Subject: stacker crane for double-deep pallet stores

We build small automated pallet stores for wholesalers and parts depots and sell them from a catalogue of standard aisles. We want our own rail-guided stacker crane that serves both sides of the aisle, two pallets deep. We expect to sell 100 a year, at a works cost below €70,000.

It carries 1,000 kg on three-runner pallets of 1,200 x 1,200 mm, up to 1.25 m high with the pallet. Their openings are 410 mm wide and 130 mm high over the rack's beams. Pallet centres lie 1,350 and 2,610 mm from the aisle's middle, which leaves 1,500 mm between facing loads. The forks must serve heights from 1.3 to 6.3 m above the floor. We need 1.8 m/s travel, reached within 8 seconds, 0.45 m/s lift and 0.6 m/s reach.

The floor rail is of the 45 kg/m class, with a 67 mm head and its top 180 mm above the floor. The racking carries an overhead guide rail, 67 mm wide, centred 8.82 m up. A conductor rail supplies 400 V three-phase, and 22 kW is available.

The crane may be 5.5 m long. Each comes with end stops and enough rail for 2.8 m of test travel, 6 t in all. No section may exceed 9 m, for the lorry. Halls are dry but dusty, 0 to 40 °C. EN 528 applies, and EN ISO 14122 for access. Wearing parts must be changeable on the standing crane.

Our works welds and paints steel, and cuts, forms and machines it in lengths up to 6 m and turned diameters up to 340 mm. Foundries, forges, moulders, gear cutters, heat treaters and drive makers are within reach.

The designer's answer:

**A long reach from a narrow aisle**

The hardest load case is the rear pallet row: 1,000 kg held 2,610 mm from the aisle's middle, or 9.81 kN x 2.61 m = 25.6 kN·m. Everything between the forks and the two rails must carry that moment.

The forks come first. With 1,500 mm between loads, I allow 1,350 mm for a drawn-in stage, 75 mm clear on each side. Two moving stages would each run 1,305 mm and keep only 45 mm of overlap. Three run 870 mm each and keep 480 mm. So each of the two arms has one fixed and three moving stages, with 10 mm of reserve in each stroke.

Stacked stages would be too tall for the pallet, so they nest side by side. The lowest moving part lies 100 mm under the tines' top, which leaves 30 mm of the 130 mm opening for lifting clear. The tines are 316 mm wide and pass the runners with about 39 mm on the tighter side.

At full reach the lower stage hangs on two fixed rollers per side, 420 mm apart. The payload alone puts 500 x 9.81 x 2,380 / 420 / 2 = 13.9 kN on each foremost roller, and about 16 kN with the stages' weight. On a 47 mm roller with 22 mm of contact that is 0.418 x √(16,000 x 210,000 / (22 x 23.5)) = 1,070 MPa. S355 would yield under the surface, so the track bars are wear steel of 450 HB. The upper stage's bars are weakest at their roller holes: 5.9 kN·m x 51 mm / 1.5 million mm⁴ = 200 MPa.

One central pinion would lose the lower stage's rack, which is 1,322 mm long, after 661 mm. Seven module 4 gears in each fixed stage keep one in mesh to the end. Leaf chains then move the upper stage twice and the tines three times as far. A 1.1 kW motor gives 7.3 Nm x 35 x 0.92 = 235 Nm at the pinions, or 4.5 kN at the lower stages and 1.5 kN at the load. Starting 1,000 kg at 0.5 m/s² takes 0.5 kN, and the rest is for friction. The tines run at 0.67 m/s. A friction limiter slips at 300 Nm if a pallet jams, and a cardan shaft keeps the arms in step.

**One mast or two**

A single mast would stand some 850 mm beside the load's centre. Carriage and load, about 2,270 kg, would bend it along the aisle with 19 kN·m all the time, and the full 25.6 kN·m would come on top. Two masts, joined by a bottom and a top beam, take half of the reach moment each and none of the constant one.

A box of 350 x 250 x 6 mm has 75 million mm⁴ across the aisle. With 12.8 kN·m at mid-height it turns by ML/12EI, which lowers the load by about 1.5 mm, and up to 2.6 times as much near the ends of the lift. Stress is only about 21 MPa, so stiffness decides the section.

Cost decides how it is made. Boxes welded from plate would need 2 x 4 x 7.86 = 63 m of seam per crane. I take stock hollow section, spliced once because our lengths end at 6 m. Nor do I mill the masts. Bright C45 bars of 60 x 28 mm are screwed on over shims, which take up the tube's bow, and dowelled once they are straight.

The carriage holds these bars with four face rollers and eight side rollers. The side rollers' levels are 990 mm apart, so each loaded one bears 12.8 / 0.99 = 13 kN, or 15 kN with the stages' weight. Their pins sit in open slots, so they slide out along the bar on the standing crane.

**Staying on one rail**

The overhead rail holds the crane upright: 25.6 kN·m over 8.66 m is 3 kN there, plus the stages' share. Cast nylon rollers take it quietly.

Two flangeless 340 mm wheels, the most that we can turn, carry crane and load, 4.5 + 1 = 5.5 t, for which I reckon with 6 t. Each bears 29 kN on the rail's 55 mm flat, or 340 MPa. They are hardened 42CrMo4. Their housings are welded, so I choose sealed spherical roller bearings, which forgive a small misalignment. Side rollers on the rail's head do the steering.

The travel motor, 5.5 kW, gives 36 Nm x 13 x 0.95 / 0.17 m = 2.6 kN. Rolling takes roughly 0.6 kN, which leaves 0.33 m/s² for 6 t.

At 2 m/s, 6 t brings 12 kJ to an end stop. A 400 mm hydraulic buffer takes it at about 35 kN. With the carriage high, the trailing wheel then tends to lift, so claws reach under the rail's head, a good 3 mm clear.

**Four falls of rope**

Carriage and payload weigh 22.3 kN. Single falls would ask 22.3 x 0.16 = 3.6 kN·m of the reducer. Two falls per rope halve that, and also the rope's pull, to 5.6 kN. A 15 kW motor at ratio 24.5 gives 2.26 kN·m, which lifts 26.8 kN at 0.5 m/s after losses. Both ropes wind on one shaft, which keeps the carriage level. The ropes are 12 mm and the sheaves 320 mm at the rope, a ratio of 27.

The sheaves are turned from cast nylon. Warm nylon loses its grip on a bearing, so screwed steel rings clamp it. Each rope ends in a spring and a load cell. Two switches on each anchor trip at about 6 kN a fall, which is the carriage with 1.2 times the payload. An overspeed governor works two safety gears on the guide bars.

**Making and wiring it**

At 100 a year, patterns and dies would serve few pieces. Beams, housings and brackets are laser-cut plate, and frames are sawn tube, mostly welded. Most threads are tapped after welding. Shafts, pins and drums are turned; gears are hobbed and hardened. Motors, brakes, bearings, ropes, safety gear and switchgear are bought.

The hoist stands outside the far mast. A cage outside the near mast holds the cabinet and a platform, so both ends are loaded. Power and signals for the far mast cross the bottom beam in separate conduits. A cable chain behind the near mast feeds the carriage.

On site, the base goes on its rail first, then the far mast, the carriage, the near mast and the top beam. Shims under the masts plumb them. Hoist, cage, cabinet, ropes and cables follow.

**Check against the brief**

- Payload and reach: the reach is met, 3 x 870 = 2,610 mm on both sides. For 1,000 kg the sums above are static; fatigue of the forks' welds, roller holes and tracks isn't shown and must be worked out before release. Sag at full reach, from bending and play, is to be worked out too, and tested.
- Load height: met. The height beam lies 1,395 mm above the pallet's foot.
- Pallet openings: met by size, with 30 mm of height to spare; how much of it sag takes is to be worked out and tested. Pallets with 100 mm openings would need 30 mm risers on the rack's beams.
- Aisle: met, 75 mm clear on each side.
- Fork height: met, about 1.17 to 7.09 m between the final switches.
- Speeds: met by calculation, 2.0, 0.5 and 0.67 m/s; 1.8 m/s is reached in about 5.5 s.
- Rails: met. The rollers stand 67 mm apart, at the floor rail's head and 8.82 m up; eccentric pins set them to both.
- Supply: met by calculation, 400 V and 22 kW. The motors add up to 21.6 kW at their shafts, and losses come on top, at 90% efficiency 21.6 / 0.9 = 24 kW, so all three can't run at full power together. The control therefore holds the crane's whole draw to 22 kW, which may slow moves that lift and travel at once. The speeds asked fit under it: lifting the full load at 0.45 m/s takes 15 x 22.3 / 26.8 x 0.45 / 0.5 = 11.2 kW at the shaft, reaching 1.8 m/s in 8 s takes (6 x 1.8 / 8 + 0.6) x 1.8 / 0.95 = 3.7 kW, and both together draw 14.9 / 0.9 = 16.6 kW.
- Length: met, 4.9 m over the buffer and the cage's grab handle.
- Mass: met by estimate, 5,155 kg with rail and end stops.
- Test travel: met, 3.2 m.
- Longest section: met, a mast of 7.91 m.
- Shop limits: met. No sawn length exceeds 6 m and no turned piece 340 mm.
- Dust and temperature: sealed bearings and a filtered cabinet; to be tested. The fan's 120 m³/h warms by about 2.6 K for each 100 W lost, so the inverters' rating in a 40 °C hall must first be checked against their losses.
- Wearing parts: not yet met for the forks' track rollers, otherwise to be tested. Side rollers slide out and a bolted skin opens the carriage's sheaves, but a wheel comes out only with its bolted housing, once the crane is jacked up. The forks' track rollers come into reach when the stages are run out to each side in turn, but their studs are pressed in; a way to draw and press them on the crane has yet to be devised.
- EN 528: to be assessed and tested. The claws' load in a buffer stop, and their strength, are still to be calculated.
- EN ISO 14122: missed. The mast ladder has no fall arrester, nor has the ladder to the platform, from which one could drop almost 4 m to the floor. An arrester may pull with 6 kN. In the middle of one rung of the mast ladder that is 6,000 x 302 / 4 / 770 mm³ = 590 MPa, where S235 yields at 235. So before release the arresters must be chosen, and the rungs, the ladders' fixings and the cage designed for a fall. Other points must be worked through with the standard, among them the gate's opening, which is only 1,080 mm high, the way in beside the lower ladder, 375 mm wide, the railing's balusters, 205 mm apart where 180 is the most, the room for the feet behind the mast ladder's rungs, only about 110 mm, and the lowest rung, 380 mm above the floor because it passes over the end stops. The model has none of these changes yet. The gate's width, the rung spacings and the toe boards are as asked. The ladders' widths are not settled: the standard wants 400 mm and allows 300 only where there is no room, so they must be widened or the lack of room proved. In line with the post below, which carries the ladder's head, the gate's post would allow a gate of only 350 mm, so it stands 205 mm aside on the knee bar, and the open gate leaves 500 mm clear. All ladders have at least 300 mm between their stiles and rungs at most 295 mm apart; with its stays straight on the mast, the mast ladder would have only 262 mm, so 20 mm spacers hold them off. Toe boards 100 mm high stand round the platform.
- Works cost: not costed; parts and hours must be priced against the €70,000. Stock tube masts, screwed-on guide bars and laser-cut weldments serve it.

design.py (build123d, millimetres) builds the pieces and their assembly, and ends with product, the parts list, where each made piece names the folder of its shop programs. Its other words: bodies: what moves as one, the first standing still; joins: how the copies of a body hold; joints: a tree, each at 0 in the pose drawn; stops: copies that meet at the end of a range; couples: gears, screws, belts and cables; springs: their two ends; cables: drawn only; order: each copy with the way it comes from, and how far; show: about six seconds of the product at work; stands: false if it is held, hung or bolted down; mounted: what a wall, door or bench holds; carries: the load of its use; yearly: how many are made in a year; spec: the ratings, loads, sizes and flows of such a product; drives: what moves each axis; tools: tool points with their payload; tolerances: datums, sizes and fits that matter, by piece. Part 1 of 7:

FILE: design.py
"""Twin-mast pallet stacker crane for 1,000 kg, with double-deep telescopic forks.

x runs along the aisle (the cage at the near end, the drives at the far end), y across it, z up from the floor.
Named sizes come first, then the pieces, then the groups in their order of assembly, then cables and product.
"""
import math

from build123d import *


X, Y, Z = Vector(1, 0, 0), Vector(0, 1, 0), Vector(0, 0, 1)
BOTH = (-1, 1)


def grid(us, vs):
    return [(u, v) for u in us for v in vs]


def pair(size):
    return (-size, size)


def span(u0, u1, v0, v1):
    return [(u0, v0), (u1, v0), (u1, v1), (u0, v1)]


def row(first, pitch, count):
    return [first + k * pitch for k in range(count)]


def spread(pitch, count):
    return row(-pitch * (count - 1) / 2, pitch, count)


def circle_of(diameter, count, start=0):
    turns = [math.radians(start + 360 * k / count) for k in range(count)]
    return [(diameter / 2 * math.cos(a), diameter / 2 * math.sin(a)) for a in turns]


# ---- Standards
CLEAR = {3: 3.4, 4: 4.5, 5: 5.5, 6: 6.6, 8: 9, 10: 11, 12: 14, 16: 18, 20: 22}  # ISO 273
PITCH = {3: 0.5, 4: 0.7, 5: 0.8, 6: 1, 8: 1.25, 10: 1.5, 12: 1.75, 16: 2, 20: 2.5, 22: 1.5, 24: 3}
HEXAGON = {6: (10, 4, 5.2), 8: (13, 5.3, 6.8), 10: (16, 6.4, 8.4), 12: (18, 7.5, 10.8), 16: (24, 10, 14.8), 20: (30, 12.5, 18), 24: (36, 15, 21.5)}  # flats, head, nut
SINK = {6: 14.4, 10: 23.4}  # ISO 10642 heads lie 0.5 under the face
CAP_HEAD = {3: (5.5, 2.5), 4: (7, 3), 5: (8.5, 4), 6: (10, 5), 8: (13, 6), 10: (16, 8)}  # head, socket
# Thin walls get their threads from blind rivet nuts (hole, length, plain length) or welded bushes
RIVET_NUT = {4: (6, 10, 3.5), 6: (9, 14, 5), 8: (11, 17, 6)}
NUT_HOLE = {size: nut[0] for size, nut in RIVET_NUT.items()}
BUSH_D, BUSH_L = 25, 18
# DIN 6885 keys: width, height, length, depth in the shaft, depth in the hub
WHEEL_KEY, TRAVEL_KEY = (20, 12, 80, 7.5, 4.9), (14, 9, 140, 5.5, 3.8)
FORK_KEY = (8, 7, 50, 4, 3.3)
SHEET_T, SHEET_R, END_T = 2, 2, 3  # enclosures: walls, bend radius, floors and roofs
EDGE_BREAK, BAR_BREAK = 0.3, 0.2  # chamfers on the open edges of plates and tubes, and of track bars, that are too large to tumble
# Bearings: bore, diameter between the rings, outside, width. Those with both rings pressed have C3 clearance
WHEEL_BEARING, SHEAVE_BEARING = (60, 82, 110, 34), (50, 64, 80, 40)
ROLLER_BEARING, PINION_BEARING = (30, 44, 62, 23.8), (25, 37, 62, 17)
PLUG_GRIP, PLUG_BEAD = 0.1, 0.6  # a tube insert's oversize, a blanking plug's barb

# ---- Floor rail of the 45 kg class
# The top rail that keeps the crane upright, the conductor rail, the end cams and the fence belong to the aisle and are left out
RAIL_TOP, RAIL_H, RAIL_HEAD, RAIL_FOOT, RAIL_L = 180, 145, 67, 126, 4300
CHAIR_XS, CLIP_Y, CLIP_H = row(300, 1250, 4), 85, 26
TRAVEL = 1600
# A hydraulic buffer at each end of the rail takes 12 kJ (6 t at 2 m/s) with 35 kN
PLUNGER_STROKE, PLUNGER_OUT, PISTON_D, PISTON_Z, PISTON_L, PISTON_ROD_D = 400, 460, 70, -70, 30, 50
CYLINDER_D, CYLINDER_BOLTS = 100, grid(pair(60), pair(60))
CHAIR_W, STOP_L, STOP_H, STOP_CHEEK_T, STOP_CHAIRS = 230, 520, 280, 10, (80, 460)
STOP_BOLTS = grid(STOP_CHAIRS, pair(CLIP_Y))
SHIM_T = 2

# ---- Bottom beam
BEAM_L, BEAM_W, BEAM_H, BEAM_Z = 3220, 250, 280, 195
BEAM_WEB, BEAM_FLANGE, RIB_T = 10, 12, 8
BEAM_TOP = BEAM_Z + BEAM_H
RIB_XS = [side * x for side in BOTH for x in (210, 630, 1050, 1400)]
PORT_D, PORT_Z, CABLE_WAY = 90, 320, 100
PIPE_D, PIPE_BORE, PIPE_END, PIPE_Y = 55, 50, 1080, 33  # the motors' cables run in the front conduit, the signals in the rear one
JOINT_W, JOINT_H, JOINT_T, JOINT_Z = 370, 350, 25, 365
JOINT_BOLT_Y, JOINT_PITCH = 155, 85
JOINT_BOLTS = grid(pair(JOINT_BOLT_Y), spread(JOINT_PITCH, 4))
CLAW_X, CLAW_L, CLAW_T, CLAW_R, CLAW_FOOT_T, CLAW_PITCH = 1500, 160, 12, 5, 15, 55
CLAW_BOLTS = grid(spread(CLAW_PITCH, 3), [98])
CLAW_TIP, CLAW_THROAT, CLAW_HEEL, CLAW_BACK = 16, RAIL_HEAD / 2 + 2, 70, 115  # from the rail's middle
CLAW_H, CLAW_LIP, CLAW_SLOPE = 70, 40, 16  # the lip follows the underside of the rail's head, 3 clear

# ---- Wheel housings and travel drive
WHEEL_X, WHEEL_W, WHEEL_BORE = 1885, 100, 70
WHEEL_D = 340  # the lathe's swing
AXLE_Z = RAIL_TOP + WHEEL_D / 2
HOUSING_X0, HOUSING_X1 = BEAM_L / 2 + 2 * JOINT_T + SHIM_T, 2110
HOUSING_Z0, HOUSING_Z1, HOUSING_W, CHEEK_T, LID_T = 205, 540, 220, 20, 10
HOUSING_MID = (HOUSING_Z0 + HOUSING_Z1) / 2
SPIGOT_D, SEAL_D, SEAL_W = 140, 90, 10
FLANGE_OUTSIDE = [(SPIGOT_D - 0.12, 45), (190, 15)]
FLANGE_INSIDE = [(WHEEL_BEARING[2] - 0.04, 35.5), (SEAL_D, 24.5)]  # 0.5 deeper than the bearing needs, for the welded housing's tolerance
FLANGE_SCREWS = circle_of(165, 6, 30)
AXLE_END = 100
IDLER_AXLE = [(60.02, 34), (78, 16), (WHEEL_BORE + 0.05, WHEEL_W), (60.02, 50)]
DRIVE_AXLE = [*IDLER_AXLE, (55, 75), (49.98, 205)]
AXLE_SPACER = ([(78, 16)], [(60.3, 16)])
TRAVEL_Y, TRAVEL_BOX_W, TRAVEL_SHAFT_L = -280, 204, 210
TRAVEL_MOTOR_D, TRAVEL_MOTOR_TOP = 300, 1295
COVER_D, COVER_L, COVER_T, COVER_SCREWS = 110, 60, 3, circle_of(142, 4)
ARM_T, ARM_REACH, ARM_BOLTS = 12, (165, 120), circle_of(142, 4, 45)
ARM_BUSH_L = -TRAVEL_Y - TRAVEL_BOX_W / 2 - ARM_T - HOUSING_W / 2
ARM_BUSH = ([(44, ARM_BUSH_L)], [(CLEAR[16], ARM_BUSH_L)])
WASHER_D, WASHER_T = 80, 8
NOSE_BOLTS = grid(pair(65), (0, 135))
PLATE_T = 20  # plates that carry a roller pin or a buffer
SHELF_Z, SHELF_L, SHELF_W, GUIDE_X = 186, 120, 300, 2185
SHELF_X1 = HOUSING_X1 + SHELF_L
END_BUFFER_Z, END_BUFFER_D, END_BUFFER_L = 245, 70, 60
STOP_X, STOP_Z = SHELF_X1 + PLATE_T + END_BUFFER_L + TRAVEL + PLUNGER_OUT, RAIL_TOP - RAIL_H + PLATE_T
GUSSET_L, GUSSET_H, GUSSET_T = 60, 80, 20

# ---- Guide rollers on eccentric pins
GUIDE_D, LIFT_ROLLER_D, ROLLER_W, ROLLER_GAP = 150, 120, 30, 10
GUIDE_Y = (RAIL_HEAD + GUIDE_D) / 2
ECCENTRIC = 2
# With the load right out, a side roller of the carriage bears 15 kN: 575 MPa on the guide bar's whole flank, which its pin's thinner collar lets it reach.
SIDE_SINK = 6
PIN_TIP, PIN_STUD, PIN_HEAD = (16, 14), (24, 44), [(44, 11), (38, 2.5), (30.01, 28.5)]
PIN_HOLE, PIN_THREAD_L, TOMMY_D, CIRCLIP_GROOVE = 24.03, 28, 6, (28.6, 1.6)  # DIN 471
JOURNAL_Z = PIN_HEAD[0][1] + PIN_HEAD[1][1]
CIRCLIP_Z = JOURNAL_Z + ROLLER_BEARING[3]
ROLLER_INSIDE = [(54, JOURNAL_Z - ROLLER_GAP), (61.98, ROLLER_W + ROLLER_GAP - JOURNAL_Z)]
TOP_ROLLER = ([(GUIDE_D, 44)], [ROLLER_INSIDE[0], (61.91, 40.5)])
TOP_ROLLER_GROOVE = (65, 2.15, CIRCLIP_Z - ROLLER_GAP)  # DIN 472: diameter, width, place

# ---- Masts
MAST_X, MAST_L, MAST_W, MAST_H = 1225, 350, 250, 7860
MAST_WALL = 6
MAST_IN, MAST_OUT = MAST_X - MAST_L / 2, MAST_X + MAST_L / 2
FOOT_L, FOOT_W, FOOT_T, PAD_T = 520, 380, 25, 20
FOOT_BOLT_Y, FOOT_PITCH = 160, 140
FOOT_BOLTS, FOOT_DOWELS = grid(spread(FOOT_PITCH, 4), pair(FOOT_BOLT_Y)), grid(pair(230), [0])
DOWEL_D, DOWEL_LOOSE = 16, 16.5
MAST_Z = BEAM_TOP + PAD_T + SHIM_T + FOOT_T
MAST_TOP = MAST_Z + MAST_H
GUSSET_XS, GUSSET_YS = spread(FOOT_PITCH, 3), pair(70)
SPLICE_Z = 5100  # two lengths of tube, butt-welded and ground flush
CABLE_ROD_D, CABLE_ROD_L = 12, 160  # under the head flange; the leads in a mast hang on it by cable grips
GUIDE_BAR_T, GUIDE_BAR_W, GUIDE_BAR_L, GUIDE_BAR_Z = 28, 60, 3800, 620
SEAT_T, SEAT_W = 10, 50  # a welded strip under each guide bar
GUIDE_BAR_FACE, GUIDE_BAR_ZS = MAST_IN - SEAT_T - SHIM_T - GUIDE_BAR_T, row(GUIDE_BAR_Z, GUIDE_BAR_L, 2)
GUIDE_BAR_SCREWS, GUIDE_BAR_DOWELS = row(45, 530, 8), row(100, 900, 5)
MAST_HOLE_D, HAND_HOLE_Z, SIGHT_Z, NEAR_SIGHT_X, FAR_SIGHT_X = 50, 1000, 6880, 50, 90
LOW_SIGHT_X, LOW_SIGHT_Z = -80, 4180
INLET_Z, POWER_INLET_X, SIGNAL_INLET_X, UNDER_DECK_Z = 1050, -45, 45, 1200
TRAVEL_OUTLET_Z, HOIST_OUTLET_Z, GOVERNOR_OUTLET_Z, CHAIN_OUTLET_Z = 640, 2900, 7950, 4250
NEAR_MAST_WAYS = [*grid((POWER_INLET_X, SIGNAL_INLET_X), [INLET_Z]), (0, CHAIN_OUTLET_Z)]
# On each mast's back: a stop button, for the platform and for the drives, and plugged holes to draw the cables through
STATION_ZS, STATION_DROP = {"Near": 4850, "Far": 1450}, 110
DRAW_HOLE_ZS = (TRAVEL_OUTLET_Z + 60, HOIST_OUTLET_Z, GOVERNOR_OUTLET_Z)
BUFFER_X, BUFFER_YS, BUFFER_D, BUFFER_L = 875, pair(85), 80, 105
TOP_BUFFER_X, TOP_BUFFER_Z, BUFFER_STRUT_T = 940, 8280, 15
CAM_ZS, CAM_X, CAM_T, CAM_OUT, CAM_SCREWS = (1310, 7830), -145, 6, 30, grid([0], pair(45))

# ---- Top beam, sheaves and rope anchors
TOP_X0, TOP_X1, TOP_W, TOP_H = -1550, 1720, 200, 280
TOP_T, TOP_RIB_XS, TOP_RIB_WAY = 8, (-1400, -1050, -300, 330, 950, 1350), (0, -55)
TOP_Z = MAST_TOP + FOOT_T + SHIM_T + PAD_T
POST_L, POST_H, POST_Z = 60, 360, TOP_Z - 20
STRAP_T, STRAP_BOLTS = 6, grid((-40, POST_L / 2), (70, 240))
HAND_HOLES = grid((-1200, -200, 430), [85])  # in the rear web
TOP_GUIDE_OUT = 105
ROPE_D, ROPE_R, ROPE_X = 12, 160, 890
SHEAVE_D, SHEAVE_W, SHEAVE_Z = 340, 54, 8610
GROOVE_R, GROOVE_FLANK = 6.5, 22.5
# Warm or damp nylon loses its grip, so two steel rings, screwed through the sheave, clamp the bearing's outer ring
RETAINER_D, RETAINER_BORE, RETAINER_T, RETAINER_HOLES = 120, 72, 6, circle_of(100, 8)
SHEAVE_RECESS = (RETAINER_D + 2, (SHEAVE_W - SHEAVE_BEARING[3]) / 2)
SHEAVE_INSIDE = [SHEAVE_RECESS, (79.91, SHEAVE_BEARING[3]), SHEAVE_RECESS]
DEAD_SHEAVE_DROP = 45
# Top sheave pins: x, z, and for each side that has a sheave the way that its guard's level arm points
SHEAVE_PINS = [
    (ROPE_R - ROPE_X, SHEAVE_Z, {-1: -1, 1: -1}),
    (ROPE_X - ROPE_R, SHEAVE_Z - DEAD_SHEAVE_DROP, {1: 1}),
    (ROPE_X + ROPE_R, SHEAVE_Z, {-1: -1}),
    (1440, SHEAVE_Z, {-1: 1, 1: 1}),
]
PIN_D, PIN_SHOULDER, PIN_TAIL = 60, ROPE_R - SHEAVE_BEARING[3] / 2, 118
SHEAVE_JOURNAL, SHEAVE_SPACER_L = (49.99, 51.5), 12
SHEAVE_SPACER = ([(62, SHEAVE_SPACER_L)], [(50.3, SHEAVE_SPACER_L)])
PIN_END = PIN_SHOULDER + SHEAVE_JOURNAL[1]
LONG_PIN = [SHEAVE_JOURNAL, (PIN_D - 0.3, 2 * PIN_SHOULDER), SHEAVE_JOURNAL]
SHORT_PIN = [SHEAVE_JOURNAL, (PIN_D - 0.3, PIN_SHOULDER + PIN_TAIL)]
KEEPER_T, KEEPER_EDGE, KEEPER_SLOT, KEEPER_SCREWS = 8, 22, 8.4, grid(pair(35), [-44])
GUARD_W, GUARD_T, GUARD_R, GUARD_REACH, GUARD_LIP = 55, 4, 4, 180, 80
GUARD_HOLES = circle_of(26, 4)
GUARD_SCREWS = GUARD_HOLES[::2]
ANCHOR_TILT, ANCHORS = 6, {-1: (320, 8660), 1: (290, 8618)}  # front and rear: x from the middle, z
SPRING_WIRE, SPRING_D, SPRING_COILS, SPRING_FREE, SPRING_L = 14, 76, 6, 159, 140  # 274 N/mm
ANCHOR_GIVE, SLEEVE_D, SLEEVE_BORE = 10, 32, 22
ANCHOR_BODIES = {-1: "front anchor", 1: "rear anchor"}
ANCHOR_ROD_L, ANCHOR_ROD_END, CELL_L, CELL_GAP, SOCKET_L = 310, 240, 260, 40, 260
VANE_DROP, VANE_LAP = 50, 3  # the vane leaves both switches at 6 kN a fall: the carriage's 1,270 kg and 1.2 x the payload
VANE_FLAG, VANE_SET = 30, 6  # two nuts of its own shift the vane each way, to set that load with a test weight
VANE_Z = PLATE_T + SPRING_L + WASHER_T + 2 * HEXAGON[20][2] + VANE_SET
ROPE_SWITCHES, ROPE_SWITCH_DROP = (52, 169), 92  # along and under the anchor rod
SWITCH_SIZE, SWITCH_SCREWS, LUG_PLATE = (55, 70, 60), grid([0], pair(45)), 4
SWITCH_OUTLET, SMALL_WAY = (96, -150), 24

# ---- Hoist, behind the load
DRUM_X, DRUM_Z, HOIST_FOOT, HOIST_SOLE, HOIST_BOX_W = 1880, 2400, 265, 32, 290
HOIST_MOTOR_X, HOIST_MOTOR_D, HOIST_MOTOR_TOP = -65, 370, 3430
HOIST_PLATE_W, HOIST_PLATE_H, HOIST_RIB_T, HOIST_RIB_YS = 340, 540, 15, pair(100)
HOIST_BOLTS, HOIST_SHAFT_D, HOIST_SHAFT_END = grid(pair(120), pair(230)), 70, 303
DRUM_HUB_D, DRUM_HUB_L, DRUM_HUB_Y = 108, 150, 155
DRUM_HUB = ([(DRUM_HUB_D, DRUM_HUB_L)], [(HOIST_SHAFT_D, DRUM_HUB_L)])
DRUM_FLANGE_D, DRUM_DISC_T, DRUM_WEB_Y = 375, 10, 280
DRUM_D, DRUM_BORE, DRUM_L, DRUM_Y = 317, 280, 280, DRUM_HUB_Y + DRUM_DISC_T
DRUM_PITCH, DRUM_TURNS = 14, 5  # the groove is 4.5 deep (DIN 15061); three turns stay on behind the clamps at the lowest lift
DRUM_GROOVE_FLOOR, DRUM_GROOVE_ANGLE = 5.6, 80  # not round: the rope bears on the floor and on both flanks
LAND_D, LAND_L = 307, 60  # a plain land for the clamps
# Each clamp stands on its heel and on the rope, which it squeezes by 1.5; the three hold 9 kN, where 2.1 kN are asked.
ROPE_CLAMP_TURNS, ROPE_CLAMP_Z, ROPE_CLAMP_TOP, ROPE_CLAMP_REACH, ROPE_SQUEEZE = row(0, 1 / 12, 3), 21, 175, 13, 1.5

# ---- Overspeed governor
GOVERNOR_X, GOVERNOR_Y, GOVERNOR_Z, GOVERNOR_R, GOVERNOR_BACK = 1360, -260, 8220, 80, 10
STAND_X, STAND_Z, STAND_H, STAND_L, STAND_W = 1255, 7990, 300, 150, 100
STAND_BOLTS = grid(pair(35), [45])
TENSION_Z, TENSION_T, TENSION_SOLE, TENSION_BOLTS = 200, 15, 8, grid(pair(115), [0])
WEIGHT_Z0, WEIGHT_Z1, WEIGHT_PULLEY_Z, WEIGHT_GIVE, WEIGHT_POST = 135, 505, 290, 40, span(-20, 20, 25, 50)  # over the frame's sole
ROPE_EYE_Z, ROPE_EYE_SCREWS = 1035, grid((-80, -30), [35])

# ---- Carriage
CAR_L, CAR_W, CAR_Z = 1970, 1250, 1405
SILL_W, SILL_H, SILL_WALL = 100, 200, 6
SILL_Y, FLOOR_Z = (CAR_W - SILL_W) / 2, CAR_Z + SILL_H
SIDE_L, SIDE_W, SIDE_TOP, SIDE_WALL = 150, 710, 2920, 5
SIDE_OUT, SIDE_IN, SIDE_X = CAR_L / 2, CAR_L / 2 - SIDE_L, (CAR_L - SIDE_L) / 2
CROSS_H, TIE_H, CAP_T, UPRIGHT_W, CROWN_T, ROPE_WAY = 200, 150, 5, 100, 10, 40
CROSS_TOP = FLOOR_Z + CROSS_H
SIDE_PLATE_T, SIDE_PLATE_LAP, WING_Y, WING_Z = 5, 55, 590, 2300
SKIN_BOLT_ZS, WING_BOLTS = (1950, 2380, 2800), grid(pair(500), [CROSS_TOP - 30])
FACE_ROLLER_ZS, SIDE_ROLLER_DROP = (1990, 2790), 95  # the side rollers stand under the lower face roller and over the upper one
SIDE_ROLLER_Y = (GUIDE_BAR_W + LIFT_ROLLER_D) / 2
FACE_ROLLER_X = GUIDE_BAR_FACE - GUIDE_D / 2
BRIDGE_W, UPRIGHT_Y = 660, (SIDE_W - UPRIGHT_W) / 2
SKIN_BOLTS = grid(pair(UPRIGHT_Y), SKIN_BOLT_ZS) + WING_BOLTS
ROLLER_PLATE_BOLTS, SHEAVE_PLATE_BOLTS = grid(pair(UPRIGHT_Y), pair(60)), grid(pair(UPRIGHT_Y), pair(110))
CAR_SHEAVE_Z, SHEAVE_PLATE_T, SHEAVE_PLATE_H = 2440, 10, 380
CRADLE_R, CRADLE_T, CRADLE_W = SHEAVE_D / 2 + 3, 5, 130  # the sheave guard
UPRIGHT_BUSHES = [(0, z + v) for z in FACE_ROLLER_ZS for _, v in ROLLER_PLATE_BOLTS[:2]] + [(0, CAR_SHEAVE_Z + v) for _, v in SHEAVE_PLATE_BOLTS[:2]]
PLATE_DOWELS = grid(pair(UPRIGHT_Y), [0])  # they take the side rollers' load
CAR_SPACER_L = SIDE_OUT - ROPE_X - SHEAVE_BEARING[3] / 2
CAR_PIN_COLLAR = ROPE_X - SHEAVE_BEARING[3] / 2 - SIDE_IN
CAR_PIN = [(49.99, 8), (62, CAR_PIN_COLLAR), (49.99, SIDE_L - CAR_PIN_COLLAR + 13)]
CAR_SPACER = ([(62, CAR_SPACER_L)], [(50.3, CAR_SPACER_L)])
SAFETY_Z, SAFETY_BACK, SAFETY_BOLTS = 1705, 16, grid(pair(85), pair(55))
TRIP_D, TRIP_R, TRIP_BEND, TRIP_Y, TRIP_Z, TRIP_SWING = 30, 45, 45, -160, 1560, 12  # it passes between the drive chain's strands
TRIP_START, TRIP_CRANK_X, TRIP_THROW, TRIP_END = -1020, 1110, TRIP_Y - GOVERNOR_Y, GOVERNOR_X - GOVERNOR_R + 12
TRIP_JOURNAL_D, TRIP_PLAY, TRIP_HUB_D, TRIP_HUB_L, TRIP_NOSE, TRIP_EAR = 40, 0.2, 50, 16, 27, 35
TRIP_PIN_D, TRIP_PIN_Z = 8, SAFETY_BACK + TRIP_HUB_L / 2
FLOOR_PLATE_XS, FLOOR_PLATE_W, FLOOR_PLATE_T, FLOOR_SCREWS = spread(650, 3), 320, 3, grid(pair(130), pair(SILL_Y))
GAUGE_X, GAUGE_Y, GAUGE_Z0, GAUGE_Z1, GAUGE_TUBE = 915, 560, 2580, 3370, 35
GAUGE_STUB_ZS, GAUGE_FOOT_T, GAUGE_FOOT_H, GAUGE_SCREW_ZS = (2600, 2935), 8, 385, (2670, 2860)
# Light beams: two over the load, one slantwise down each of its sides and one through it; under it, a laser looks into each rack
EYE_Z, SIDE_EYE_Z, OVERHANG_Y, PRESENT_Z, BAY_Y, BAY_Z, REFLECTOR_L = 3200, 3150, 635, 2150, 300, 1765, 20
BOX_X, BOX_Y, BOX_L, BOX_W, BOX_H, BOX_RETURN = -965, -495, 180, 250, 440, 22
BOX_SHELF_T, BOX_BOLTS, BOX_WAY, BOX_OUTLET = 10, grid([-50], (-85, 5)), (-50, 75), (-55, -40)
BOX_VENTS = grid([15], (110, 330))
BOX_LID_SCREWS = grid(pair(BOX_W / 2 - 14), (40, BOX_H - 40))
BOX_Z, CONDUIT_X, CONDUIT_Y = CROSS_TOP + BOX_SHELF_T + END_T, BOX_X + BOX_WAY[0], BOX_Y + BOX_WAY[1]
# The cable chain's loop hangs behind the bottom beam, and sinks beside it to z = 270.
CHAIN_D, CHAIN_R, CHAIN_X, CHAIN_Y, CHAIN_LOOP_Z, CHAIN_FIXED_Z, CHAIN_END_Z = 56, 240, -1075, 230, 700, 4050, 1490
CHAIN_END_X, CHAIN_PLATE_T = CHAIN_X + 2 * CHAIN_R, 10
DUCT_X0, DUCT_L, DUCT_W = -940, 500, 100
SCANNER_AT = (-SIDE_X, -420)
LIFT_DOWN = FLOOR_Z - TIE_H - (BEAM_TOP + PAD_T + BUFFER_L)
LIFT_UP = TOP_BUFFER_Z - BUFFER_L - SIDE_TOP - CROWN_T
# Each final switch passes 6.5 from its cam, meets it about 85 before the buffers and stays on it
LIMIT_Y, LIMIT_ZS = 165 + CAM_OUT, (CAM_ZS[0] + LIFT_DOWN - 30, CAM_ZS[1] - LIFT_UP + 30)
SWITCH_BAR_T, SWITCH_BAR_SCREWS = 10, grid([LIMIT_Y], (-130, 20))
LIMIT_SWITCHES = [(LIMIT_Y, z - CAR_SHEAVE_Z) for z in LIMIT_ZS]

# ---- Forks: a fixed, a lower, an upper and a top stage in each arm
ARM_X, STAGE_L, FORK_TOP = 260, 1350, 1935
ARMS = {"near": -ARM_X, "far": ARM_X}
# Each stage stands 820 out and runs 870 each way: the two rows of pallets stand at 1350 and 2610, 75 from the drawn-in forks and 60 apart.
STAGE_STEP, STAGE_STROKE, STAGE_RESERVE = 820, 870, 10
STAGE_END = STAGE_STROKE + STAGE_RESERVE
FORK_FOOT_L, FORK_FOOT_W, FORK_FOOT_T, FORK_BOLTS = 170, 80, 15, grid(pair(66), pair(21))
FORK_Z = FLOOR_Z + PAD_T + FORK_FOOT_T
# The stages nest side by side. The lower one, 100 under the tines' top, passes over the rack's beams inside the pallet's opening of 130;
# pallets with an opening of 100 stand on risers of 30. Sections: inner face from the arm's middle, thickness, bottom, top
FIXED_X, FIXED_T, FIXED_TOP, EAR_TOP = 27, 20, 1820, 1893
LOWER_X, LOWER_T, LOWER_Z0, LOWER_Z1 = 49, 50, 1835, 1915
UPPER_X, UPPER_T, UPPER_Z0, UPPER_Z1 = 101, 20, 1855, 1917
TINE_X, TINE_BAR_T, TINE_Z0, TINE_Z1 = 138, 20, 1870, FORK_TOP
TINE_T, EAR_W, EAR_FOOT, UPPER_CORNER = 6, 50, 20, 6
STAGE_WEB_L, STAGE_WEB_T, LOWER_WEB_Z, UPPER_WEB_LAP = 1160, 8, 1895, 5
# Each stage's bars are clamped against the cut edges of its web for welding, so that these set its width.
# The upper bars meet theirs with three tongues, which are milled thin to let the chain ends pass
TONGUE_YS, TONGUE_L, TONGUE_T, TONGUE_NOTCH = spread(540, 3), 30, 8, 32
# Track rollers: diameter, width, stud, shoulder, depth of the track. The lower stage has 0.4 of side play, the other two 0.8
# With the load right out the foremost bear 16, 10 and 4.6 kN: 1,070 MPa at most, on 450 HB
FIXED_ROLLER, UPPER_ROLLER, TINE_ROLLER = (47, 24, 24, 1, 24), (47, 16, 22, 1, 16.2), (40, 14, 20, 16, 14.2)
TRACK_ROLLER_YS, TINE_ROLLER_YS, STUD_L = (0, *pair(230), *pair(650)), (*pair(265), *pair(615)), 19.5
LOW_TRACK_Z, HIGH_TRACK_Z, TINE_TRACK_Z, TRACK_PLAY = 1871, 1879, 1899, 0.3
INNER_TRACK, OUTER_TRACK = LOW_TRACK_Z - LOWER_Z0 - TRACK_PLAY / 2, HIGH_TRACK_Z - LOWER_Z0 + TRACK_PLAY / 2
TINE_TRACK = TINE_TRACK_Z - TINE_Z0 - TRACK_PLAY / 2
FLARE, FLARE_L = 1.5, 20  # floor and flanks of each track lead the rollers in
# Leaf chains. For those round the lower and the upper stage: the face that carries the roller, the roller's y and z, the lug's y
LEAF_RUNS = [(10, 625, 1880, 400), (UPPER_X + UPPER_T, 550, 1892, 480)]
LEAF_D, LEAF_W, PULLEY_D, PULLEY_FLANGE_D, PULLEY_W, PULLEY_STUD = 8, 12, 56, 62, 15, 16
LEAF_R, LANES = (PULLEY_D + LEAF_D) / 2, [face + 1 + PULLEY_W / 2 for face, *_ in LEAF_RUNS]
LUG_T, TENSIONER_STUD, TENSIONER_OUT, TENSIONER_HEAD = 25, 80, 46, 25  # each chain can be taken up by 40
CHAIN_END_Y, CHAIN_END_L, CHAIN_END_W, CHAIN_END_T, CHAIN_END_NOSE = 400, 45, 23, 10, 15
CHAIN_END_SCREWS = grid([(CHAIN_END_W - LEAF_W) / 2], (11, 34))
# Stops: a pin in the rack meets the fixed chain lug, and each chain's end block a dog on the stage below
STOP_PIN_Y, STOP_PIN_Z = STAGE_END + DOWEL_D / 2 - LEAF_RUNS[0][3], 1873
DOG_XS, DOG_Y, DOG_L, DOG_W, DOG_T = (35, 114), STAGE_END - CHAIN_END_Y, 30, 14, 10
MODULE, TEETH, GEAR_W, GEAR_HUB, BACKLASH = 4, 26, 23, (45, 15), 0.3
GEAR_R, GEAR_L = MODULE * TEETH / 2, GEAR_W + 2 * GEAR_HUB[1]
RACK_W, RACK_H, RACK_GAPS, RACK_SCREWS = 2 * LEAF_RUNS[0][0], 60, 105, spread(220, 6)
RACK_L, RACK_TAP = 1322, 14
RACK_LINE = LOWER_WEB_Z - RACK_H + MODULE
TRAIN_ANGLE = 14.05  # the four upper gears then stand in step with the rack
GEAR_STEP, GEAR_DROP = 2 * GEAR_R * math.cos(math.radians(TRAIN_ANGLE)), 2 * GEAR_R * math.sin(math.radians(TRAIN_ANGLE))
GEARS, PINION = [(y, RACK_LINE - GEAR_R - GEAR_DROP * (k % 2)) for k, y in enumerate(spread(GEAR_STEP, 7))], 3
PINION_Y, PINION_Z = GEARS[PINION]
GEAR_PIN_D, GEAR_PIN_L, GEAR_PIN_SEAT, NEEDLE_D, NEEDLE_W = 20, 90, 19.97, 26, 20
GEAR_BLANK = ([GEAR_HUB, (2 * (GEAR_R + MODULE) - 0.1, GEAR_W), GEAR_HUB], [(NEEDLE_D - 0.02, GEAR_L)])
PINION_BLANK = (GEAR_BLANK[0], [(25, GEAR_L)])
PINION_SHAFT_L, PINION_SEAT, COUPLING_KEY_X = 240, PINION_BEARING[2] - 0.02, 90
PINION_SHAFT = [(24.98, 74), (25.01, 92), (24.98, 74)]
SPROCKET_X, SPROCKET_TEETH, SPROCKET_R = ARM_X + COUPLING_KEY_X, 19, 58  # chain 12B-1
SPROCKET_HUB_R, SPROCKET_SCREW_Z, CARDAN_HUB_R, CARDAN_SCREW_Z = 30, -17, 24, ARM_X - COUPLING_KEY_X
FORK_MOTOR_Y, FORK_MOTOR_Z, FORK_MOTOR_FOOT, FORK_MOTOR_SOLE, FORK_BOX_L = -395, 1335, 115, 18, 190
HANGER_X, HANGER_T, HANGER_BOLTS, HANGER_SLOT = SPROCKET_X - 125, 12, grid(pair(75), pair(85)), 30
CENTRE_Y, CENTRE_Z, CENTRE_SWITCH_L = 660, LOWER_Z0 - 20, 22  # one under each end of the lower stages: both are covered only at the centre
ENCODER_STAY, ENCODER_OUT, ENCODER_D, ENCODER_L, ENCODER_COLLAR = 55, 8, 72, 50, (45, 14)

# ---- Cage, railing and ladders
CAGE_X0, CAGE_X1, CAGE_W, CAGE_Z, CAGE_TOP = -2470, -1380, 780, 1235, 5290
CAGE_X, CAGE_L = (CAGE_X0 + CAGE_X1) / 2, CAGE_X1 - CAGE_X0
TUBE, TUBE_WALL, JOIST_H, DECK_T = 40, 2.5, 100, 3
CAGE_Y, CAGE_END = (CAGE_W - TUBE) / 2, CAGE_X0 + TUBE / 2
DECK_ZS = (CAGE_Z + JOIST_H, 3962)
FRONT_BAR_ZS, LINTEL_Z, KNEE_Z, SAFETY_BAR_Z = (1485, 2255, 3000), 3360, 4150, 2535
HANDRAIL_Z = CAGE_TOP - TUBE / 2
BALUSTER, BALUSTER_XS, MID_POST_Y = 25, spread(230, 4), -30
GATE_POST_Y, KNOB_Z = -235, 4445
GATE_W, GATE_H, GATE_SWING = 555, 1050, 92.24  # it opens inward as far as the railing, and shuts by itself (EN ISO 14122-3)
GATE_X, GATE_Y, GATE_Z = CAGE_X0 + TUBE - BALUSTER / 2, CAGE_Y - TUBE / 2 - 4 - GATE_W / 2, (KNEE_Z + HANDRAIL_Z) / 2
GATE_STOP_AT, GATE_SWITCH_D, GATE_SWITCH_L = (GATE_X - BALUSTER / 2, GATE_POST_Y + TUBE / 2 + 15, GATE_Z), 12, 35  # 500 stay clear between the stop and the open gate
TOE_BOARD_H = 100
CAGE_BOLT_YS, CAGE_PAD_T, JOIST_SLEEVE_D = (-165, -90, 90, 165), 25, 32
JOIST_SLEEVE_BORE, CAGE_WASHER = 26, (17, 45, 6)  # the bolts float by 5 each way, for the welded cage's tolerance
PANEL_H, PANEL_T, PANEL_Z, PANEL_HOLE = 590, 2, 3635, 70
PANEL_HOLES, PANEL_SCREW_ZS = grid(BALUSTER_XS, pair(165)), pair(230)
MESH_PITCH, MESH_WIRE, MESH_COLUMNS, MESH_ROWS, MESH_Z = 50, 3, 21, 39, 2320
LADDER_TUBE, LADDER_W = 30, 330
SIDE_LADDER_X, SIDE_LADDER_Z0, SIDE_LADDER_Z1, SIDE_RUNG_ZS = -2565, 1495, 3700, row(1510, 270, 9)
STEP_Y, STEP_Z0, STEP_Z1, STEP_RUNG_ZS = -150, 365, 1320, row(380, 240, 4)
HANDLE_D, HANDLE_WALL, HANDLE_R, HANDLE_OUT, HANDLE_Z, HANDLE_H = 25, 2, 50, 105, 1725, 1160
STILE_X, STILE_L, STILE_W, STILE_Z0, STILE_Z1 = -1525, 60, 25, 4050, 8210
RUNG_D, RUNG_ZS = 25, row(4195, 295, 14)
STAY_T, STAY_OUT, STAY_X, STAY_ZS, STAY_SCREWS = 6, 20, -1365, row(4415, 885, 5), grid([0], pair(12))
STILE_Y = MAST_W / 2 + STAY_OUT + STAY_T + STILE_W / 2
RUNG_END = STILE_Y + STILE_W / 2 + 3
TOWER_AT, TOWER_POLE, TOWER_LAMP = (-1500, -290), 320, 38
PYLON_X, PYLON_Y, PYLON_Z, PYLON_L, PYLON_W = -1820, 250, 280, 60, 40
LINK_Z, LINK_X, LINK_PLATE_T, PYLON_SCREWS, COLLECTOR_Z = 745, -175, 6, pair(70), 390
END_SWITCH_Z = 345  # it reads the cams at the aisle's ends
LINK_SCREWS = grid([0], pair(80))

# ---- Cabinet
CABINET_X, CABINET_Y, CABINET_L, CABINET_W, CABINET_H, CABINET_RETURN = -1910, 205, 950, 280, 1915, 102
OPENING_W, FRONT_RAIL_H = CABINET_L - SHEET_T - 2 * CABINET_RETURN, 30
# The leaves are narrower than the gangway: the left one opens as far as the cage's safety bar, the right one as far as the mast.
DOOR_W, DOOR_H, DOOR_DEPTH, DOOR_GAP, DOOR_SWINGS = 385, CABINET_H - 30, 16, 6, {-1: 107.9, 1: 122.5}
GASKET_W, GASKET_T, GASKET_SQUEEZE = 12, 6, 2
DOOR_POST_W, DOOR_POST_H, DOOR_POST_T, TAB_H, TAB_T = 60, CABINET_H - 2 * FRONT_RAIL_H - 1, 10, 70, 6
TAB_SCREWS = grid(pair(19), [50])
DOOR_POST_SCREWS = [(u, side * (CABINET_H / 2 - v)) for u, v in TAB_SCREWS for side in BOTH]
CABINET_Z = DECK_ZS[0] + DECK_T + END_T
CABINET_FRONT, CABINET_BACK = CABINET_Y - CABINET_W / 2, CABINET_Y + CABINET_W / 2
CABINET_BOLTS, CABINET_WAYS, CABINET_WAY_D = grid(pair(420), pair(70)), [(0, 0), (300, 0)], 80
FILTER_ZS, FILTER_CUTOUT, FILTER_SCREWS, FAN_DEPTH = (250, 1720), 177, grid(pair(95), pair(95)), 90
DOOR_X, DOOR_Y = (DOOR_W + DOOR_GAP) / 2, CABINET_FRONT - GASKET_T + GASKET_SQUEEZE - DOOR_DEPTH
HINGE_X, HINGE_Y, HINGE_ZS, LOCK_ZS, LOCK_X = DOOR_X + DOOR_W / 2 + 6, DOOR_Y + 7, spread(720, 3), pair(450), 146
KNUCKLE_L, DOOR_END_PLAY = 40, 2  # a door stands on its lower knuckles; the play above is for welding and paint
EARTH_STUD_L, FLOOR_STUDS, DOOR_STUD, MAST_STUD = 16, grid(pair(220), [-85]), (100, -780), (-80, 1150)
BACKPLATE_W, BACKPLATE_H, BACKPLATE_BOLTS, BOSS_D, BOSS_L = 740, 1760, grid(pair(350), pair(850)), 30, 20
BACKPLATE_Y, BACKPLATE_Z = CABINET_BACK - SHEET_T - BOSS_L - END_T, CABINET_Z + CABINET_H / 2
# Inverters: place on the mounting plate, then width, height and depth
HOIST_INVERTER, TRAVEL_INVERTER, FORK_INVERTER = ((290, 350), (135, 465, 240)), ((130, 350), (105, 350, 230)), ((-10, 350), (95, 300, 215))
DIN_X, DIN_L, DIN_ZS, DIN_SCREWS = -160, 400, (-720, -480, -240, 20), pair(188)  # EN 60715 TH35
# Switchgear: width, height and depth; which rail; places along it; rating; grams
RAIL_DEVICES = {
    "Terminal strip": ((350, 60, 50), 0, [0], "terminal blocks 0.5 to 16 mm2 with earth terminals", 900),
    "Main breaker": ((72, 90, 75), 1, [-140], "circuit breaker 400 V 63 A, 4 poles", 500),
    "Contactor": ((55, 115, 130), 1, [-65, -5], "contactor 400 V 50 A, coil 24 V", 1000),
    "Travel breaker": ((45, 97, 95), 1, [55], "motor circuit breaker 400 V to 20 A", 350),
    "Drive breaker": ((45, 97, 95), 1, [104], "motor circuit breaker 400 V to 40 A", 350),
    "Fork breaker": ((45, 97, 95), 1, [153], "motor circuit breaker 400 V to 6.3 A", 350),
    "Power supply": ((70, 125, 125), 2, [-140], "power supply 400 V to 24 V 20 A", 1200),
    "PLC": ((200, 100, 75), 2, [10], "PLC 24 V with fieldbus, 32 inputs, 2 analogue inputs and 16 outputs", 800),
    "Safety relay": ((45, 100, 115), 2, [150], "two-channel safety controller 24 V", 300),
    "Control breaker": ((54, 90, 75), 3, [-60], "circuit breaker 400 V 6 A, 3 poles", 350),
    "Fuse module": ((45, 90, 90), 3, [10], "electronic fuse 24 V, 4 channels of 6 A", 160),
}
BOARD_L, BOARD_W, BOARD_T, BOARD_SCREWS = 120, 80, 1.6, grid(pair(54), pair(34))
STANDOFF_D, STANDOFF_L, WIRE_LAYER = 4.2, 10, 160
SENSOR_PLUGS = grid(spread(19, 5), pair(30))
PANEL_CUTOUT, ROOF_WAYS = 22.3, [(30, 0), (400, 0)]  # IEC 60947-5-1
# One stop button is beside the doors; another and the lockable isolator are on the back, at the entry's corner, in reach from the floor.
FRONT_BUTTON_AT, BACK_BUTTON_AT, ISOLATOR_AT, ISOLATOR_H = (445, 660), (425, 150), (425, 350), 90
RELAY_BOARD_AT, SENSOR_BOARD_Z = (130, -480), 250
RESISTOR_X, RESISTOR_BOLTS = 30, grid(pair(260), pair(100))

# ---- The load
PALLET, PALLET_H, PALLET_DECK, CARTON_H, CARTON_T = 1200, 165, 35, 1120, 4


# ======================================================================== Sketches and features
LOW = (Align.CENTER, Align.CENTER, Align.MIN)
HIGH = (Align.CENTER, Align.CENTER, Align.MAX)


def at(x=0, y=0, z=0, normal=Z, along=None):
    """A place whose z is normal. On upright faces its y points up, unless its x is given."""
    normal = Vector(normal)
    along = along or (X if abs(normal.Z) > 0.99 else Z.cross(normal))
    return Location(Plane((x, y, z), x_dir=along, z_dir=normal))


def centred(length, width):
    return span(-length / 2, length / 2, -width / 2, width / 2)


def mirrored(half):
    """A whole outline from its right half, listed from the bottom up."""
    return half + [(-u, v) for u, v in reversed(half) if u]


def blank(outline, *holes, corner=0):
    """A flat outline (corners, or a diameter) with sets of holes, each (diameter, centres)."""
    with BuildSketch() as sketch:
        if isinstance(outline, list):
            Polygon(*outline, align=None)
        else:
            Circle(outline / 2)
        if corner:
            fillet(sketch.vertices(), corner)
        for diameter, centres in holes:
            with Locations(*centres):
                Circle(diameter / 2, mode=Mode.SUBTRACT)
    return sketch.sketch


def middle(diameter):
    return diameter, [(0, 0)]


def hollow(width, height, wall):
    """EN 10219 hollow section."""
    with BuildSketch() as sketch:
        RectangleRounded(width, height, 2 * wall)
        RectangleRounded(width - 2 * wall, height - 2 * wall, wall, mode=Mode.SUBTRACT)
    return sketch.sketch


def folded(line, thickness, radius):
    """The section of a sheet that is bent square at each corner of its middle line."""
    points = [Vector(*p) for p in line]
    lefts = [Z.cross((b - a).normalized()) * thickness / 2 for a, b in zip(points, points[1:])]
    shifts = [lefts[0], *(a + b for a, b in zip(lefts, lefts[1:])), lefts[-1]]
    corners = [p - s for p, s in zip(points, shifts)] + [p + s for p, s in zip(points, shifts)][::-1]
    with BuildSketch() as sketch:
        Polygon(*[(c.X, c.Y) for c in corners], align=None)
        for k in range(1, len(points) - 1):
            inward = shifts[k] * math.copysign(1, lefts[k - 1].cross(lefts[k]).Z)
            fillet(sketch.vertices().sort_by_distance(points[k] + inward)[0], radius)
            fillet(sketch.vertices().sort_by_distance(points[k] - inward)[0], radius + thickness)
    return sketch.sketch


def contour(steps, edge=1, inside=False):
    """(radius, z) along steps of (diameter, length), with a lead-in chamfer on each corner that stands out."""
    way, z, points = -1 if inside else 1, 0, []
    for k, (diameter, length) in enumerate(steps):
        r = diameter / 2
        before, after = (min(edge, way * (r - steps[n][0] / 2)) if 0 <= n < len(steps) else edge for n in (k - 1, k + 1))
        points += [(r - way * before, z), (r, z + edge)] if before > 0 else [(r, z)]
        z += length
        points += [(r, z - edge), (r - way * after, z)] if after > 0 else [(r, z)]
    return [p for p, q in zip(points, [None, *points]) if q is None or math.dist(p, q) > 1e-6]


def turned(outside, inside=(), edge=1):
    """The half section of a turned piece, to be revolved about z."""
    length = sum(step[1] for step in outside)
    bore = contour(inside, edge, True) if inside else [(0, 0), (0, length)]
    return Plane.XZ * blank(contour(outside, edge) + bore[::-1])


def block(x0, x1, y0, y1, z0, z1, edge=0):
    with BuildPart() as part:
        extrude(Plane.XY.offset(z0) * blank(span(x0, x1, y0, y1)), z1 - z0)
        if edge:
            chamfer(part.edges(), edge)
    return part.part


def rod(place, diameter, length):
    """A round body along the z of a place; a negative length goes in under it."""
    return Solid.make_cylinder(diameter / 2, abs(length), Plane(place * Pos(0, 0, min(length, 0))))


def bores(face, diameter, depth, centres=((0, 0),)):
    """What drills take out under a face."""
    return [rod(face * Pos(u, v), diameter, -depth) for u, v in centres]


def blind_thread(face, size, depth):
    """A blind tapped hole, with the tap drill's run-on and point."""
    core = round(size - PITCH[size], 1) / 2
    floor = depth + 3 * PITCH[size]
    half = [(0, 0), (0, -floor - core * math.tan(math.radians(31))), (core, -floor), (core, -depth), (size / 2, -depth), (size / 2, 0)]
    with BuildPart() as part:
        revolve(Plane.XZ * blank(half), Axis.Z)
    return face * part.part


def cut_edges(plate, *openings):
    """On both faces of a flat plate, or both ends of a tube: the outline, the windows, and the round openings of the diameters named."""
    faces = plate.faces().filter_by(Axis.Z)
    inner = [wire for face in faces for wire in face.inner_wires() if len(wire.edges()) > 1 or round(2 * wire.edge().radius, 2) in openings]
    return [edge for wire in [face.outer_wire() for face in faces] + inner for edge in wire.edges()]


def ring_groove(diameter, width, z):
    return rod(at(z=z), diameter, width)


def key_seat(key, diameter, z):
    """A key's pocket on the +x side of a shaft along z."""
    return key_place(key, diameter, z) * make_key(key)


def key_place(key, diameter, z):
    return at(diameter / 2 - key[3], 0, z, X, Z)


def keyway(key, bore, z0, z1):
    return block(0, bore / 2 + key[4], -key[0] / 2, key[0] / 2, z0, z1)


def rail_section():
    head, foot = RAIL_HEAD / 2, RAIL_FOOT / 2
    return blank(mirrored([(foot, -RAIL_H), (foot, 11 - RAIL_H), (16, 25 - RAIL_H), (7, 38 - RAIL_H), (7, -52), (13, -43), (head, -37), (head, -6), (head - 6, 0)]))


def gear_section():
    """Involute teeth of 20 degrees; the first points along x."""
    base, root, tip = GEAR_R * math.cos(math.radians(20)), GEAR_R - 1.25 * MODULE, GEAR_R + MODULE

    def involute(r):
        angle = math.acos(min(base / r, 1))
        return math.tan(angle) - angle

    def point(r, tooth, side):
        angle = 2 * math.pi * tooth / TEETH + side * ((math.pi * MODULE - BACKLASH) / (4 * GEAR_R) + involute(GEAR_R) - involute(r))
        return r * math.cos(angle), r * math.sin(angle)

    with BuildSketch() as sketch:
        with BuildLine():
            for k in range(TEETH):
                for side in BOTH:
                    Line(point(root, k, side), point(base, k, side))
                    ThreePointArc(*[point(r, k, side) for r in (base, GEAR_R, tip)])
                ThreePointArc(*[point(tip, k, side) for side in (-1, 0, 1)])
                ThreePointArc(point(root, k, 1), point(root, k + 0.5, 0), point(root, k + 1, -1))
        make_face()
        fillet([corner for corner in sketch.vertices() if Vector(corner).length < root + 0.01], 1.8)
    return sketch.sketch


def sprocket_section():
    with BuildSketch() as sketch:
        Circle(SPROCKET_R + 3)
        with PolarLocations(SPROCKET_R, SPROCKET_TEETH):
            Circle(6.1, mode=Mode.SUBTRACT)
    return sketch.sketch


# ======================================================================== Buffer stands
def make_stop_sole():
    with BuildPart() as part:
        extrude(blank(span(0, STOP_L, *pair(CHAIR_W / 2)), (CLEAR[16], STOP_BOLTS)), PLATE_T)
        chamfer(cut_edges(part), EDGE_BREAK)
    return part.part


def make_stop_plate():
    foot = STOP_Z - END_BUFFER_Z
    with BuildPart() as part:
        extrude(blank(span(*pair(CHAIR_W / 2), foot, foot + STOP_H), middle(CYLINDER_D + 1), (16, CYLINDER_BOLTS)), PLATE_T)
        chamfer(cut_edges(part), EDGE_BREAK)
    return part.part


def make_stop_cheek():
    with BuildPart() as part:
        extrude(blank([(0, -PLATE_T), (STOP_L, -PLATE_T), (STOP_L, 0), (50, STOP_H), (0, STOP_H)]), STOP_CHEEK_T)
        chamfer(cut_edges(part), EDGE_BREAK)
    return part.part


# ======================================================================== Bottom beam
def make_bottom_web():
    with BuildPart() as part:
        extrude(blank(span(*pair(BEAM_L / 2), 0, BEAM_H), (PORT_D, [(-MAST_X, PORT_Z - BEAM_Z)])), BEAM_WEB)
        chamfer(cut_edges(part), EDGE_BREAK)
    return part.part


def make_bottom_sole():
    taps = [(end * CLAW_X + u, side * v) for end in BOTH for side in BOTH for u, v in CLAW_BOLTS]
    with BuildPart() as part:
        extrude(blank(centred(BEAM_L, BEAM_W - 2 * BEAM_WEB), (12, taps)), BEAM_FLANGE)
    return part.part


def make_bottom_cover():
    with BuildPart() as part:
        extrude(blank(centred(BEAM_L, BEAM_W - 2 * BEAM_WEB), (CABLE_WAY, grid(pair(MAST_X), [0]))), BEAM_FLANGE)
    return part.part


def make_bottom_rib():
    with BuildPart() as part:
        extrude(blank(centred(BEAM_W - 2 * BEAM_WEB, BEAM_H - 2 * BEAM_FLANGE), (PIPE_D + 0.4, grid(pair(PIPE_Y), [0])), corner=15), RIB_T)
    return part.part


def make_beam_conduit():
    with BuildPart() as part:
        extrude(blank(PIPE_D, middle(PIPE_BORE)), PIPE_END, both=True)
    return part.part


def make_joint_plate():
    with BuildPart() as part:
        extrude(blank(centred(JOINT_W, JOINT_H), (CLEAR[20], JOINT_BOLTS), corner=8), JOINT_T)
        chamfer(cut_edges(part), EDGE_BREAK)
    return part.part

def shim(length, inner, outer, size, places):
    """Its slots open toward -y, so that it is pushed in past the slackened screws."""
    with BuildPart() as part:
        with BuildSketch():
            add(blank(span(*pair(length / 2), -inner, outer), corner=5))
            for u in places:
                SlotCenterPoint((u, -inner), (u, 0), CLEAR[size], mode=Mode.SUBTRACT)
        extrude(amount=SHIM_T)
    return part.part


def make_joint_shim():
    """Sets a wheel square to the rail."""
    return shim(JOINT_H, 60, JOINT_W / 2 - JOINT_BOLT_Y, 20, spread(JOINT_PITCH, 4))


def make_foot_pad():
    """Carries a mast, and two buffers on its inner end."""
    buffers = grid([BUFFER_X - MAST_X], BUFFER_YS)
    outline = span(BUFFER_X - MAST_X - 50, FOOT_L / 2, *pair(FOOT_W / 2))
    with BuildPart() as part:
        extrude(blank(outline, (CLEAR[20], FOOT_BOLTS), (DOWEL_D, FOOT_DOWELS), (12, buffers), middle(CABLE_WAY), corner=8), PAD_T)
        chamfer(cut_edges(part), EDGE_BREAK)
    return part.part


def make_tension_bracket():
    with BuildPart() as part:
        extrude(blank(span(-145, 145, -70, -GOVERNOR_Y - BEAM_W / 2), (12, TENSION_BOLTS)), TENSION_T)
        chamfer(cut_edges(part), EDGE_BREAK)
    return part.part


def make_claw():
    """Reaches under the rail's head, and holds the trailing wheel down when the crane runs into a buffer."""
    tip = -CLAW_LIP - (CLAW_THROAT - CLAW_TIP) * math.tan(math.radians(CLAW_SLOPE))
    outline = [(CLAW_THROAT, 0), (CLAW_THROAT, -CLAW_LIP), (CLAW_TIP, tip), (CLAW_TIP, -CLAW_H), (CLAW_HEEL, -CLAW_H), (CLAW_BACK, -CLAW_T), (CLAW_BACK, 0)]
    with BuildPart() as part:
        with BuildSketch() as hook:
            Polygon(*outline, align=None)
            fillet(hook.vertices().filter_by_position(Axis.Y, -CLAW_H, -CLAW_T), CLAW_R)
        extrude(amount=CLAW_T)
    return part.part


def make_claw_foot():
    """Two claws are welded under it, between its bolts."""
    with BuildPart() as part:
        extrude(blank(span(*pair(CLAW_L / 2), CLAW_THROAT, BEAM_W / 2), (CLEAR[12], CLAW_BOLTS), corner=CLAW_R), CLAW_FOOT_T)
    return part.part


# ======================================================================== Wheel housings
def make_cheek():
    outline = span(HOUSING_X0 - WHEEL_X, HOUSING_X1 - WHEEL_X, HOUSING_Z0 - AXLE_Z, HOUSING_Z1 - AXLE_Z)
    with BuildPart() as part:
        extrude(blank(outline, middle(SPIGOT_D), (10, FLANGE_SCREWS), (16, [ARM_REACH])), CHEEK_T)
        chamfer(cut_edges(part), EDGE_BREAK)
    return part.part


def make_housing_lid():
    with BuildPart() as part:
        extrude(blank(span(0, HOUSING_X1 - HOUSING_X0 - CHEEK_T, *pair(HOUSING_W / 2 - CHEEK_T))), LID_T)
    return part.part


def make_housing_front():
    with BuildPart() as part:
        extrude(blank(centred(HOUSING_W - 2 * CHEEK_T, HOUSING_Z1 - HOUSING_Z0), (16, NOSE_BOLTS)), CHEEK_T)
    return part.part


def make_wheel():
    with BuildPart() as part:
        revolve(turned([(WHEEL_D, WHEEL_W)], [(WHEEL_BORE, WHEEL_W)], 2), Axis.Z)
        add(keyway(WHEEL_KEY, WHEEL_BORE, 0, WHEEL_W), mode=Mode.SUBTRACT)
    return part.part


def make_idler_axle():
    with BuildPart() as part:
        revolve(turned(IDLER_AXLE), Axis.Z)
        add(key_seat(WHEEL_KEY, WHEEL_BORE, AXLE_END), mode=Mode.SUBTRACT)
    return part.part


def make_drive_axle():
    with BuildPart() as part:
        revolve(turned(DRIVE_AXLE), Axis.Z)
        add([key_seat(WHEEL_KEY, WHEEL_BORE, AXLE_END), key_seat(TRAVEL_KEY, 50, AXLE_END - TRAVEL_Y)], mode=Mode.SUBTRACT)
        add(blind_thread(at(z=sum(step[1] for step in DRIVE_AXLE)), 20, 38), mode=Mode.SUBTRACT)
    return part.part


def make_axle_spacer():
    with BuildPart() as part:
        revolve(turned(*AXLE_SPACER, 0.5), Axis.Z)
    return part.part


def make_bearing_flange():
    (_, spigot), (_, rim) = FLANGE_OUTSIDE
    with BuildPart() as part:
        revolve(turned(FLANGE_OUTSIDE, FLANGE_INSIDE), Axis.Z)
        add(bores(at(z=spigot + rim), CLEAR[10], rim, FLANGE_SCREWS), mode=Mode.SUBTRACT)
    return part.part


def make_torque_arm():
    with BuildPart() as part:
        with BuildSketch():
            Circle(92)
            SlotCenterPoint([size / 2 for size in ARM_REACH], ARM_REACH, 64)
        extrude(amount=ARM_T)
        for diameter, centres in (middle(90), (CLEAR[12], ARM_BOLTS), (CLEAR[16], [ARM_REACH])):
            with Locations(*centres):
                Hole(diameter / 2)
    return part.part


def make_torque_bush():
    with BuildPart() as part:
        revolve(turned(*ARM_BUSH, 0.5), Axis.Z)
    return part.part


def make_end_washer():
    with BuildPart() as part:
        extrude(blank(WASHER_D, middle(CLEAR[20])), WASHER_T)
    return part.part


def make_nose_plate():
    outline = span(*pair(HOUSING_W / 2), SHELF_Z + PLATE_T - HOUSING_MID, HOUSING_Z1 - HOUSING_MID)
    with BuildPart() as part:
        extrude(blank(outline, (CLEAR[16], NOSE_BOLTS)), PLATE_T)
        chamfer(cut_edges(part), EDGE_BREAK)
    return part.part


def make_guide_shelf():
    with BuildPart() as part:
        extrude(blank(span(0, SHELF_L, *pair(SHELF_W / 2)), (PIN_HOLE, grid([GUIDE_X - HOUSING_X1], pair(GUIDE_Y))), corner=20), PLATE_T)
        chamfer(cut_edges(part), EDGE_BREAK)
    return part.part


def make_nose_rib():
    length = SHELF_L - PLATE_T
    with BuildPart() as part:
        extrude(blank([(0, 0), (length, 0), (length, 70), (15, 140), (0, 140)]), GUSSET_T)
    return part.part


def make_buffer_plate():
    """Carries an end buffer; its lower edge sweeps the rail."""
    with BuildPart() as part:
        extrude(blank(span(-55, 55, RAIL_TOP + 3 - END_BUFFER_Z, 42), middle(12), corner=5), PLATE_T)
    return part.part


# ======================================================================== Guide rollers
def pin_head(sink):
    (collar_d, collar_l), *rest = PIN_HEAD
    return [(collar_d, collar_l - sink), *rest]


def roller_pin(sink):
    """A tommy bar through its tip turns it, and so sets the roller to the rail."""
    (tip_d, tip_l), (groove_d, groove_w) = PIN_TIP, CIRCLIP_GROOVE
    with BuildPart() as part:
        revolve(Pos(ECCENTRIC, 0) * turned(pin_head(sink), edge=0.3), Axis((ECCENTRIC, 0, 0), Z))
        extrude(Pos(ECCENTRIC, 0, CIRCLIP_Z - sink) * blank(36, middle(groove_d)), groove_w, mode=Mode.SUBTRACT)
        extrude(Pos(ECCENTRIC, 0) * blank(PIN_HEAD[0][0]), 1)
        revolve(Pos(0, 0, -PIN_STUD[1] - tip_l) * turned([PIN_TIP, (PIN_STUD[0], PIN_STUD[1] + 3)], edge=2), Axis.Z)
        add(bores(at(0, tip_d / 2, -PIN_STUD[1] - tip_l / 2 + 1, Y), TOMMY_D, tip_d), mode=Mode.SUBTRACT)
    return part.part


def make_roller_pin():
    return roller_pin(0)


def make_side_roller_pin():
    return roller_pin(SIDE_SINK)


def make_guide_roller():
    with BuildPart() as part:
        revolve(turned([(GUIDE_D, ROLLER_W)], ROLLER_INSIDE), Axis.Z)
    return part.part


def make_top_roller():
    """Cast nylon, for quiet running on the top rail."""
    with BuildPart() as part:
        revolve(turned(*TOP_ROLLER), Axis.Z)
        add(ring_groove(*TOP_ROLLER_GROOVE), mode=Mode.SUBTRACT)
    return part.part


def make_side_roller():
    with BuildPart() as part:
        revolve(turned([(LIFT_ROLLER_D, ROLLER_W)], ROLLER_INSIDE), Axis.Z)
    return part.part
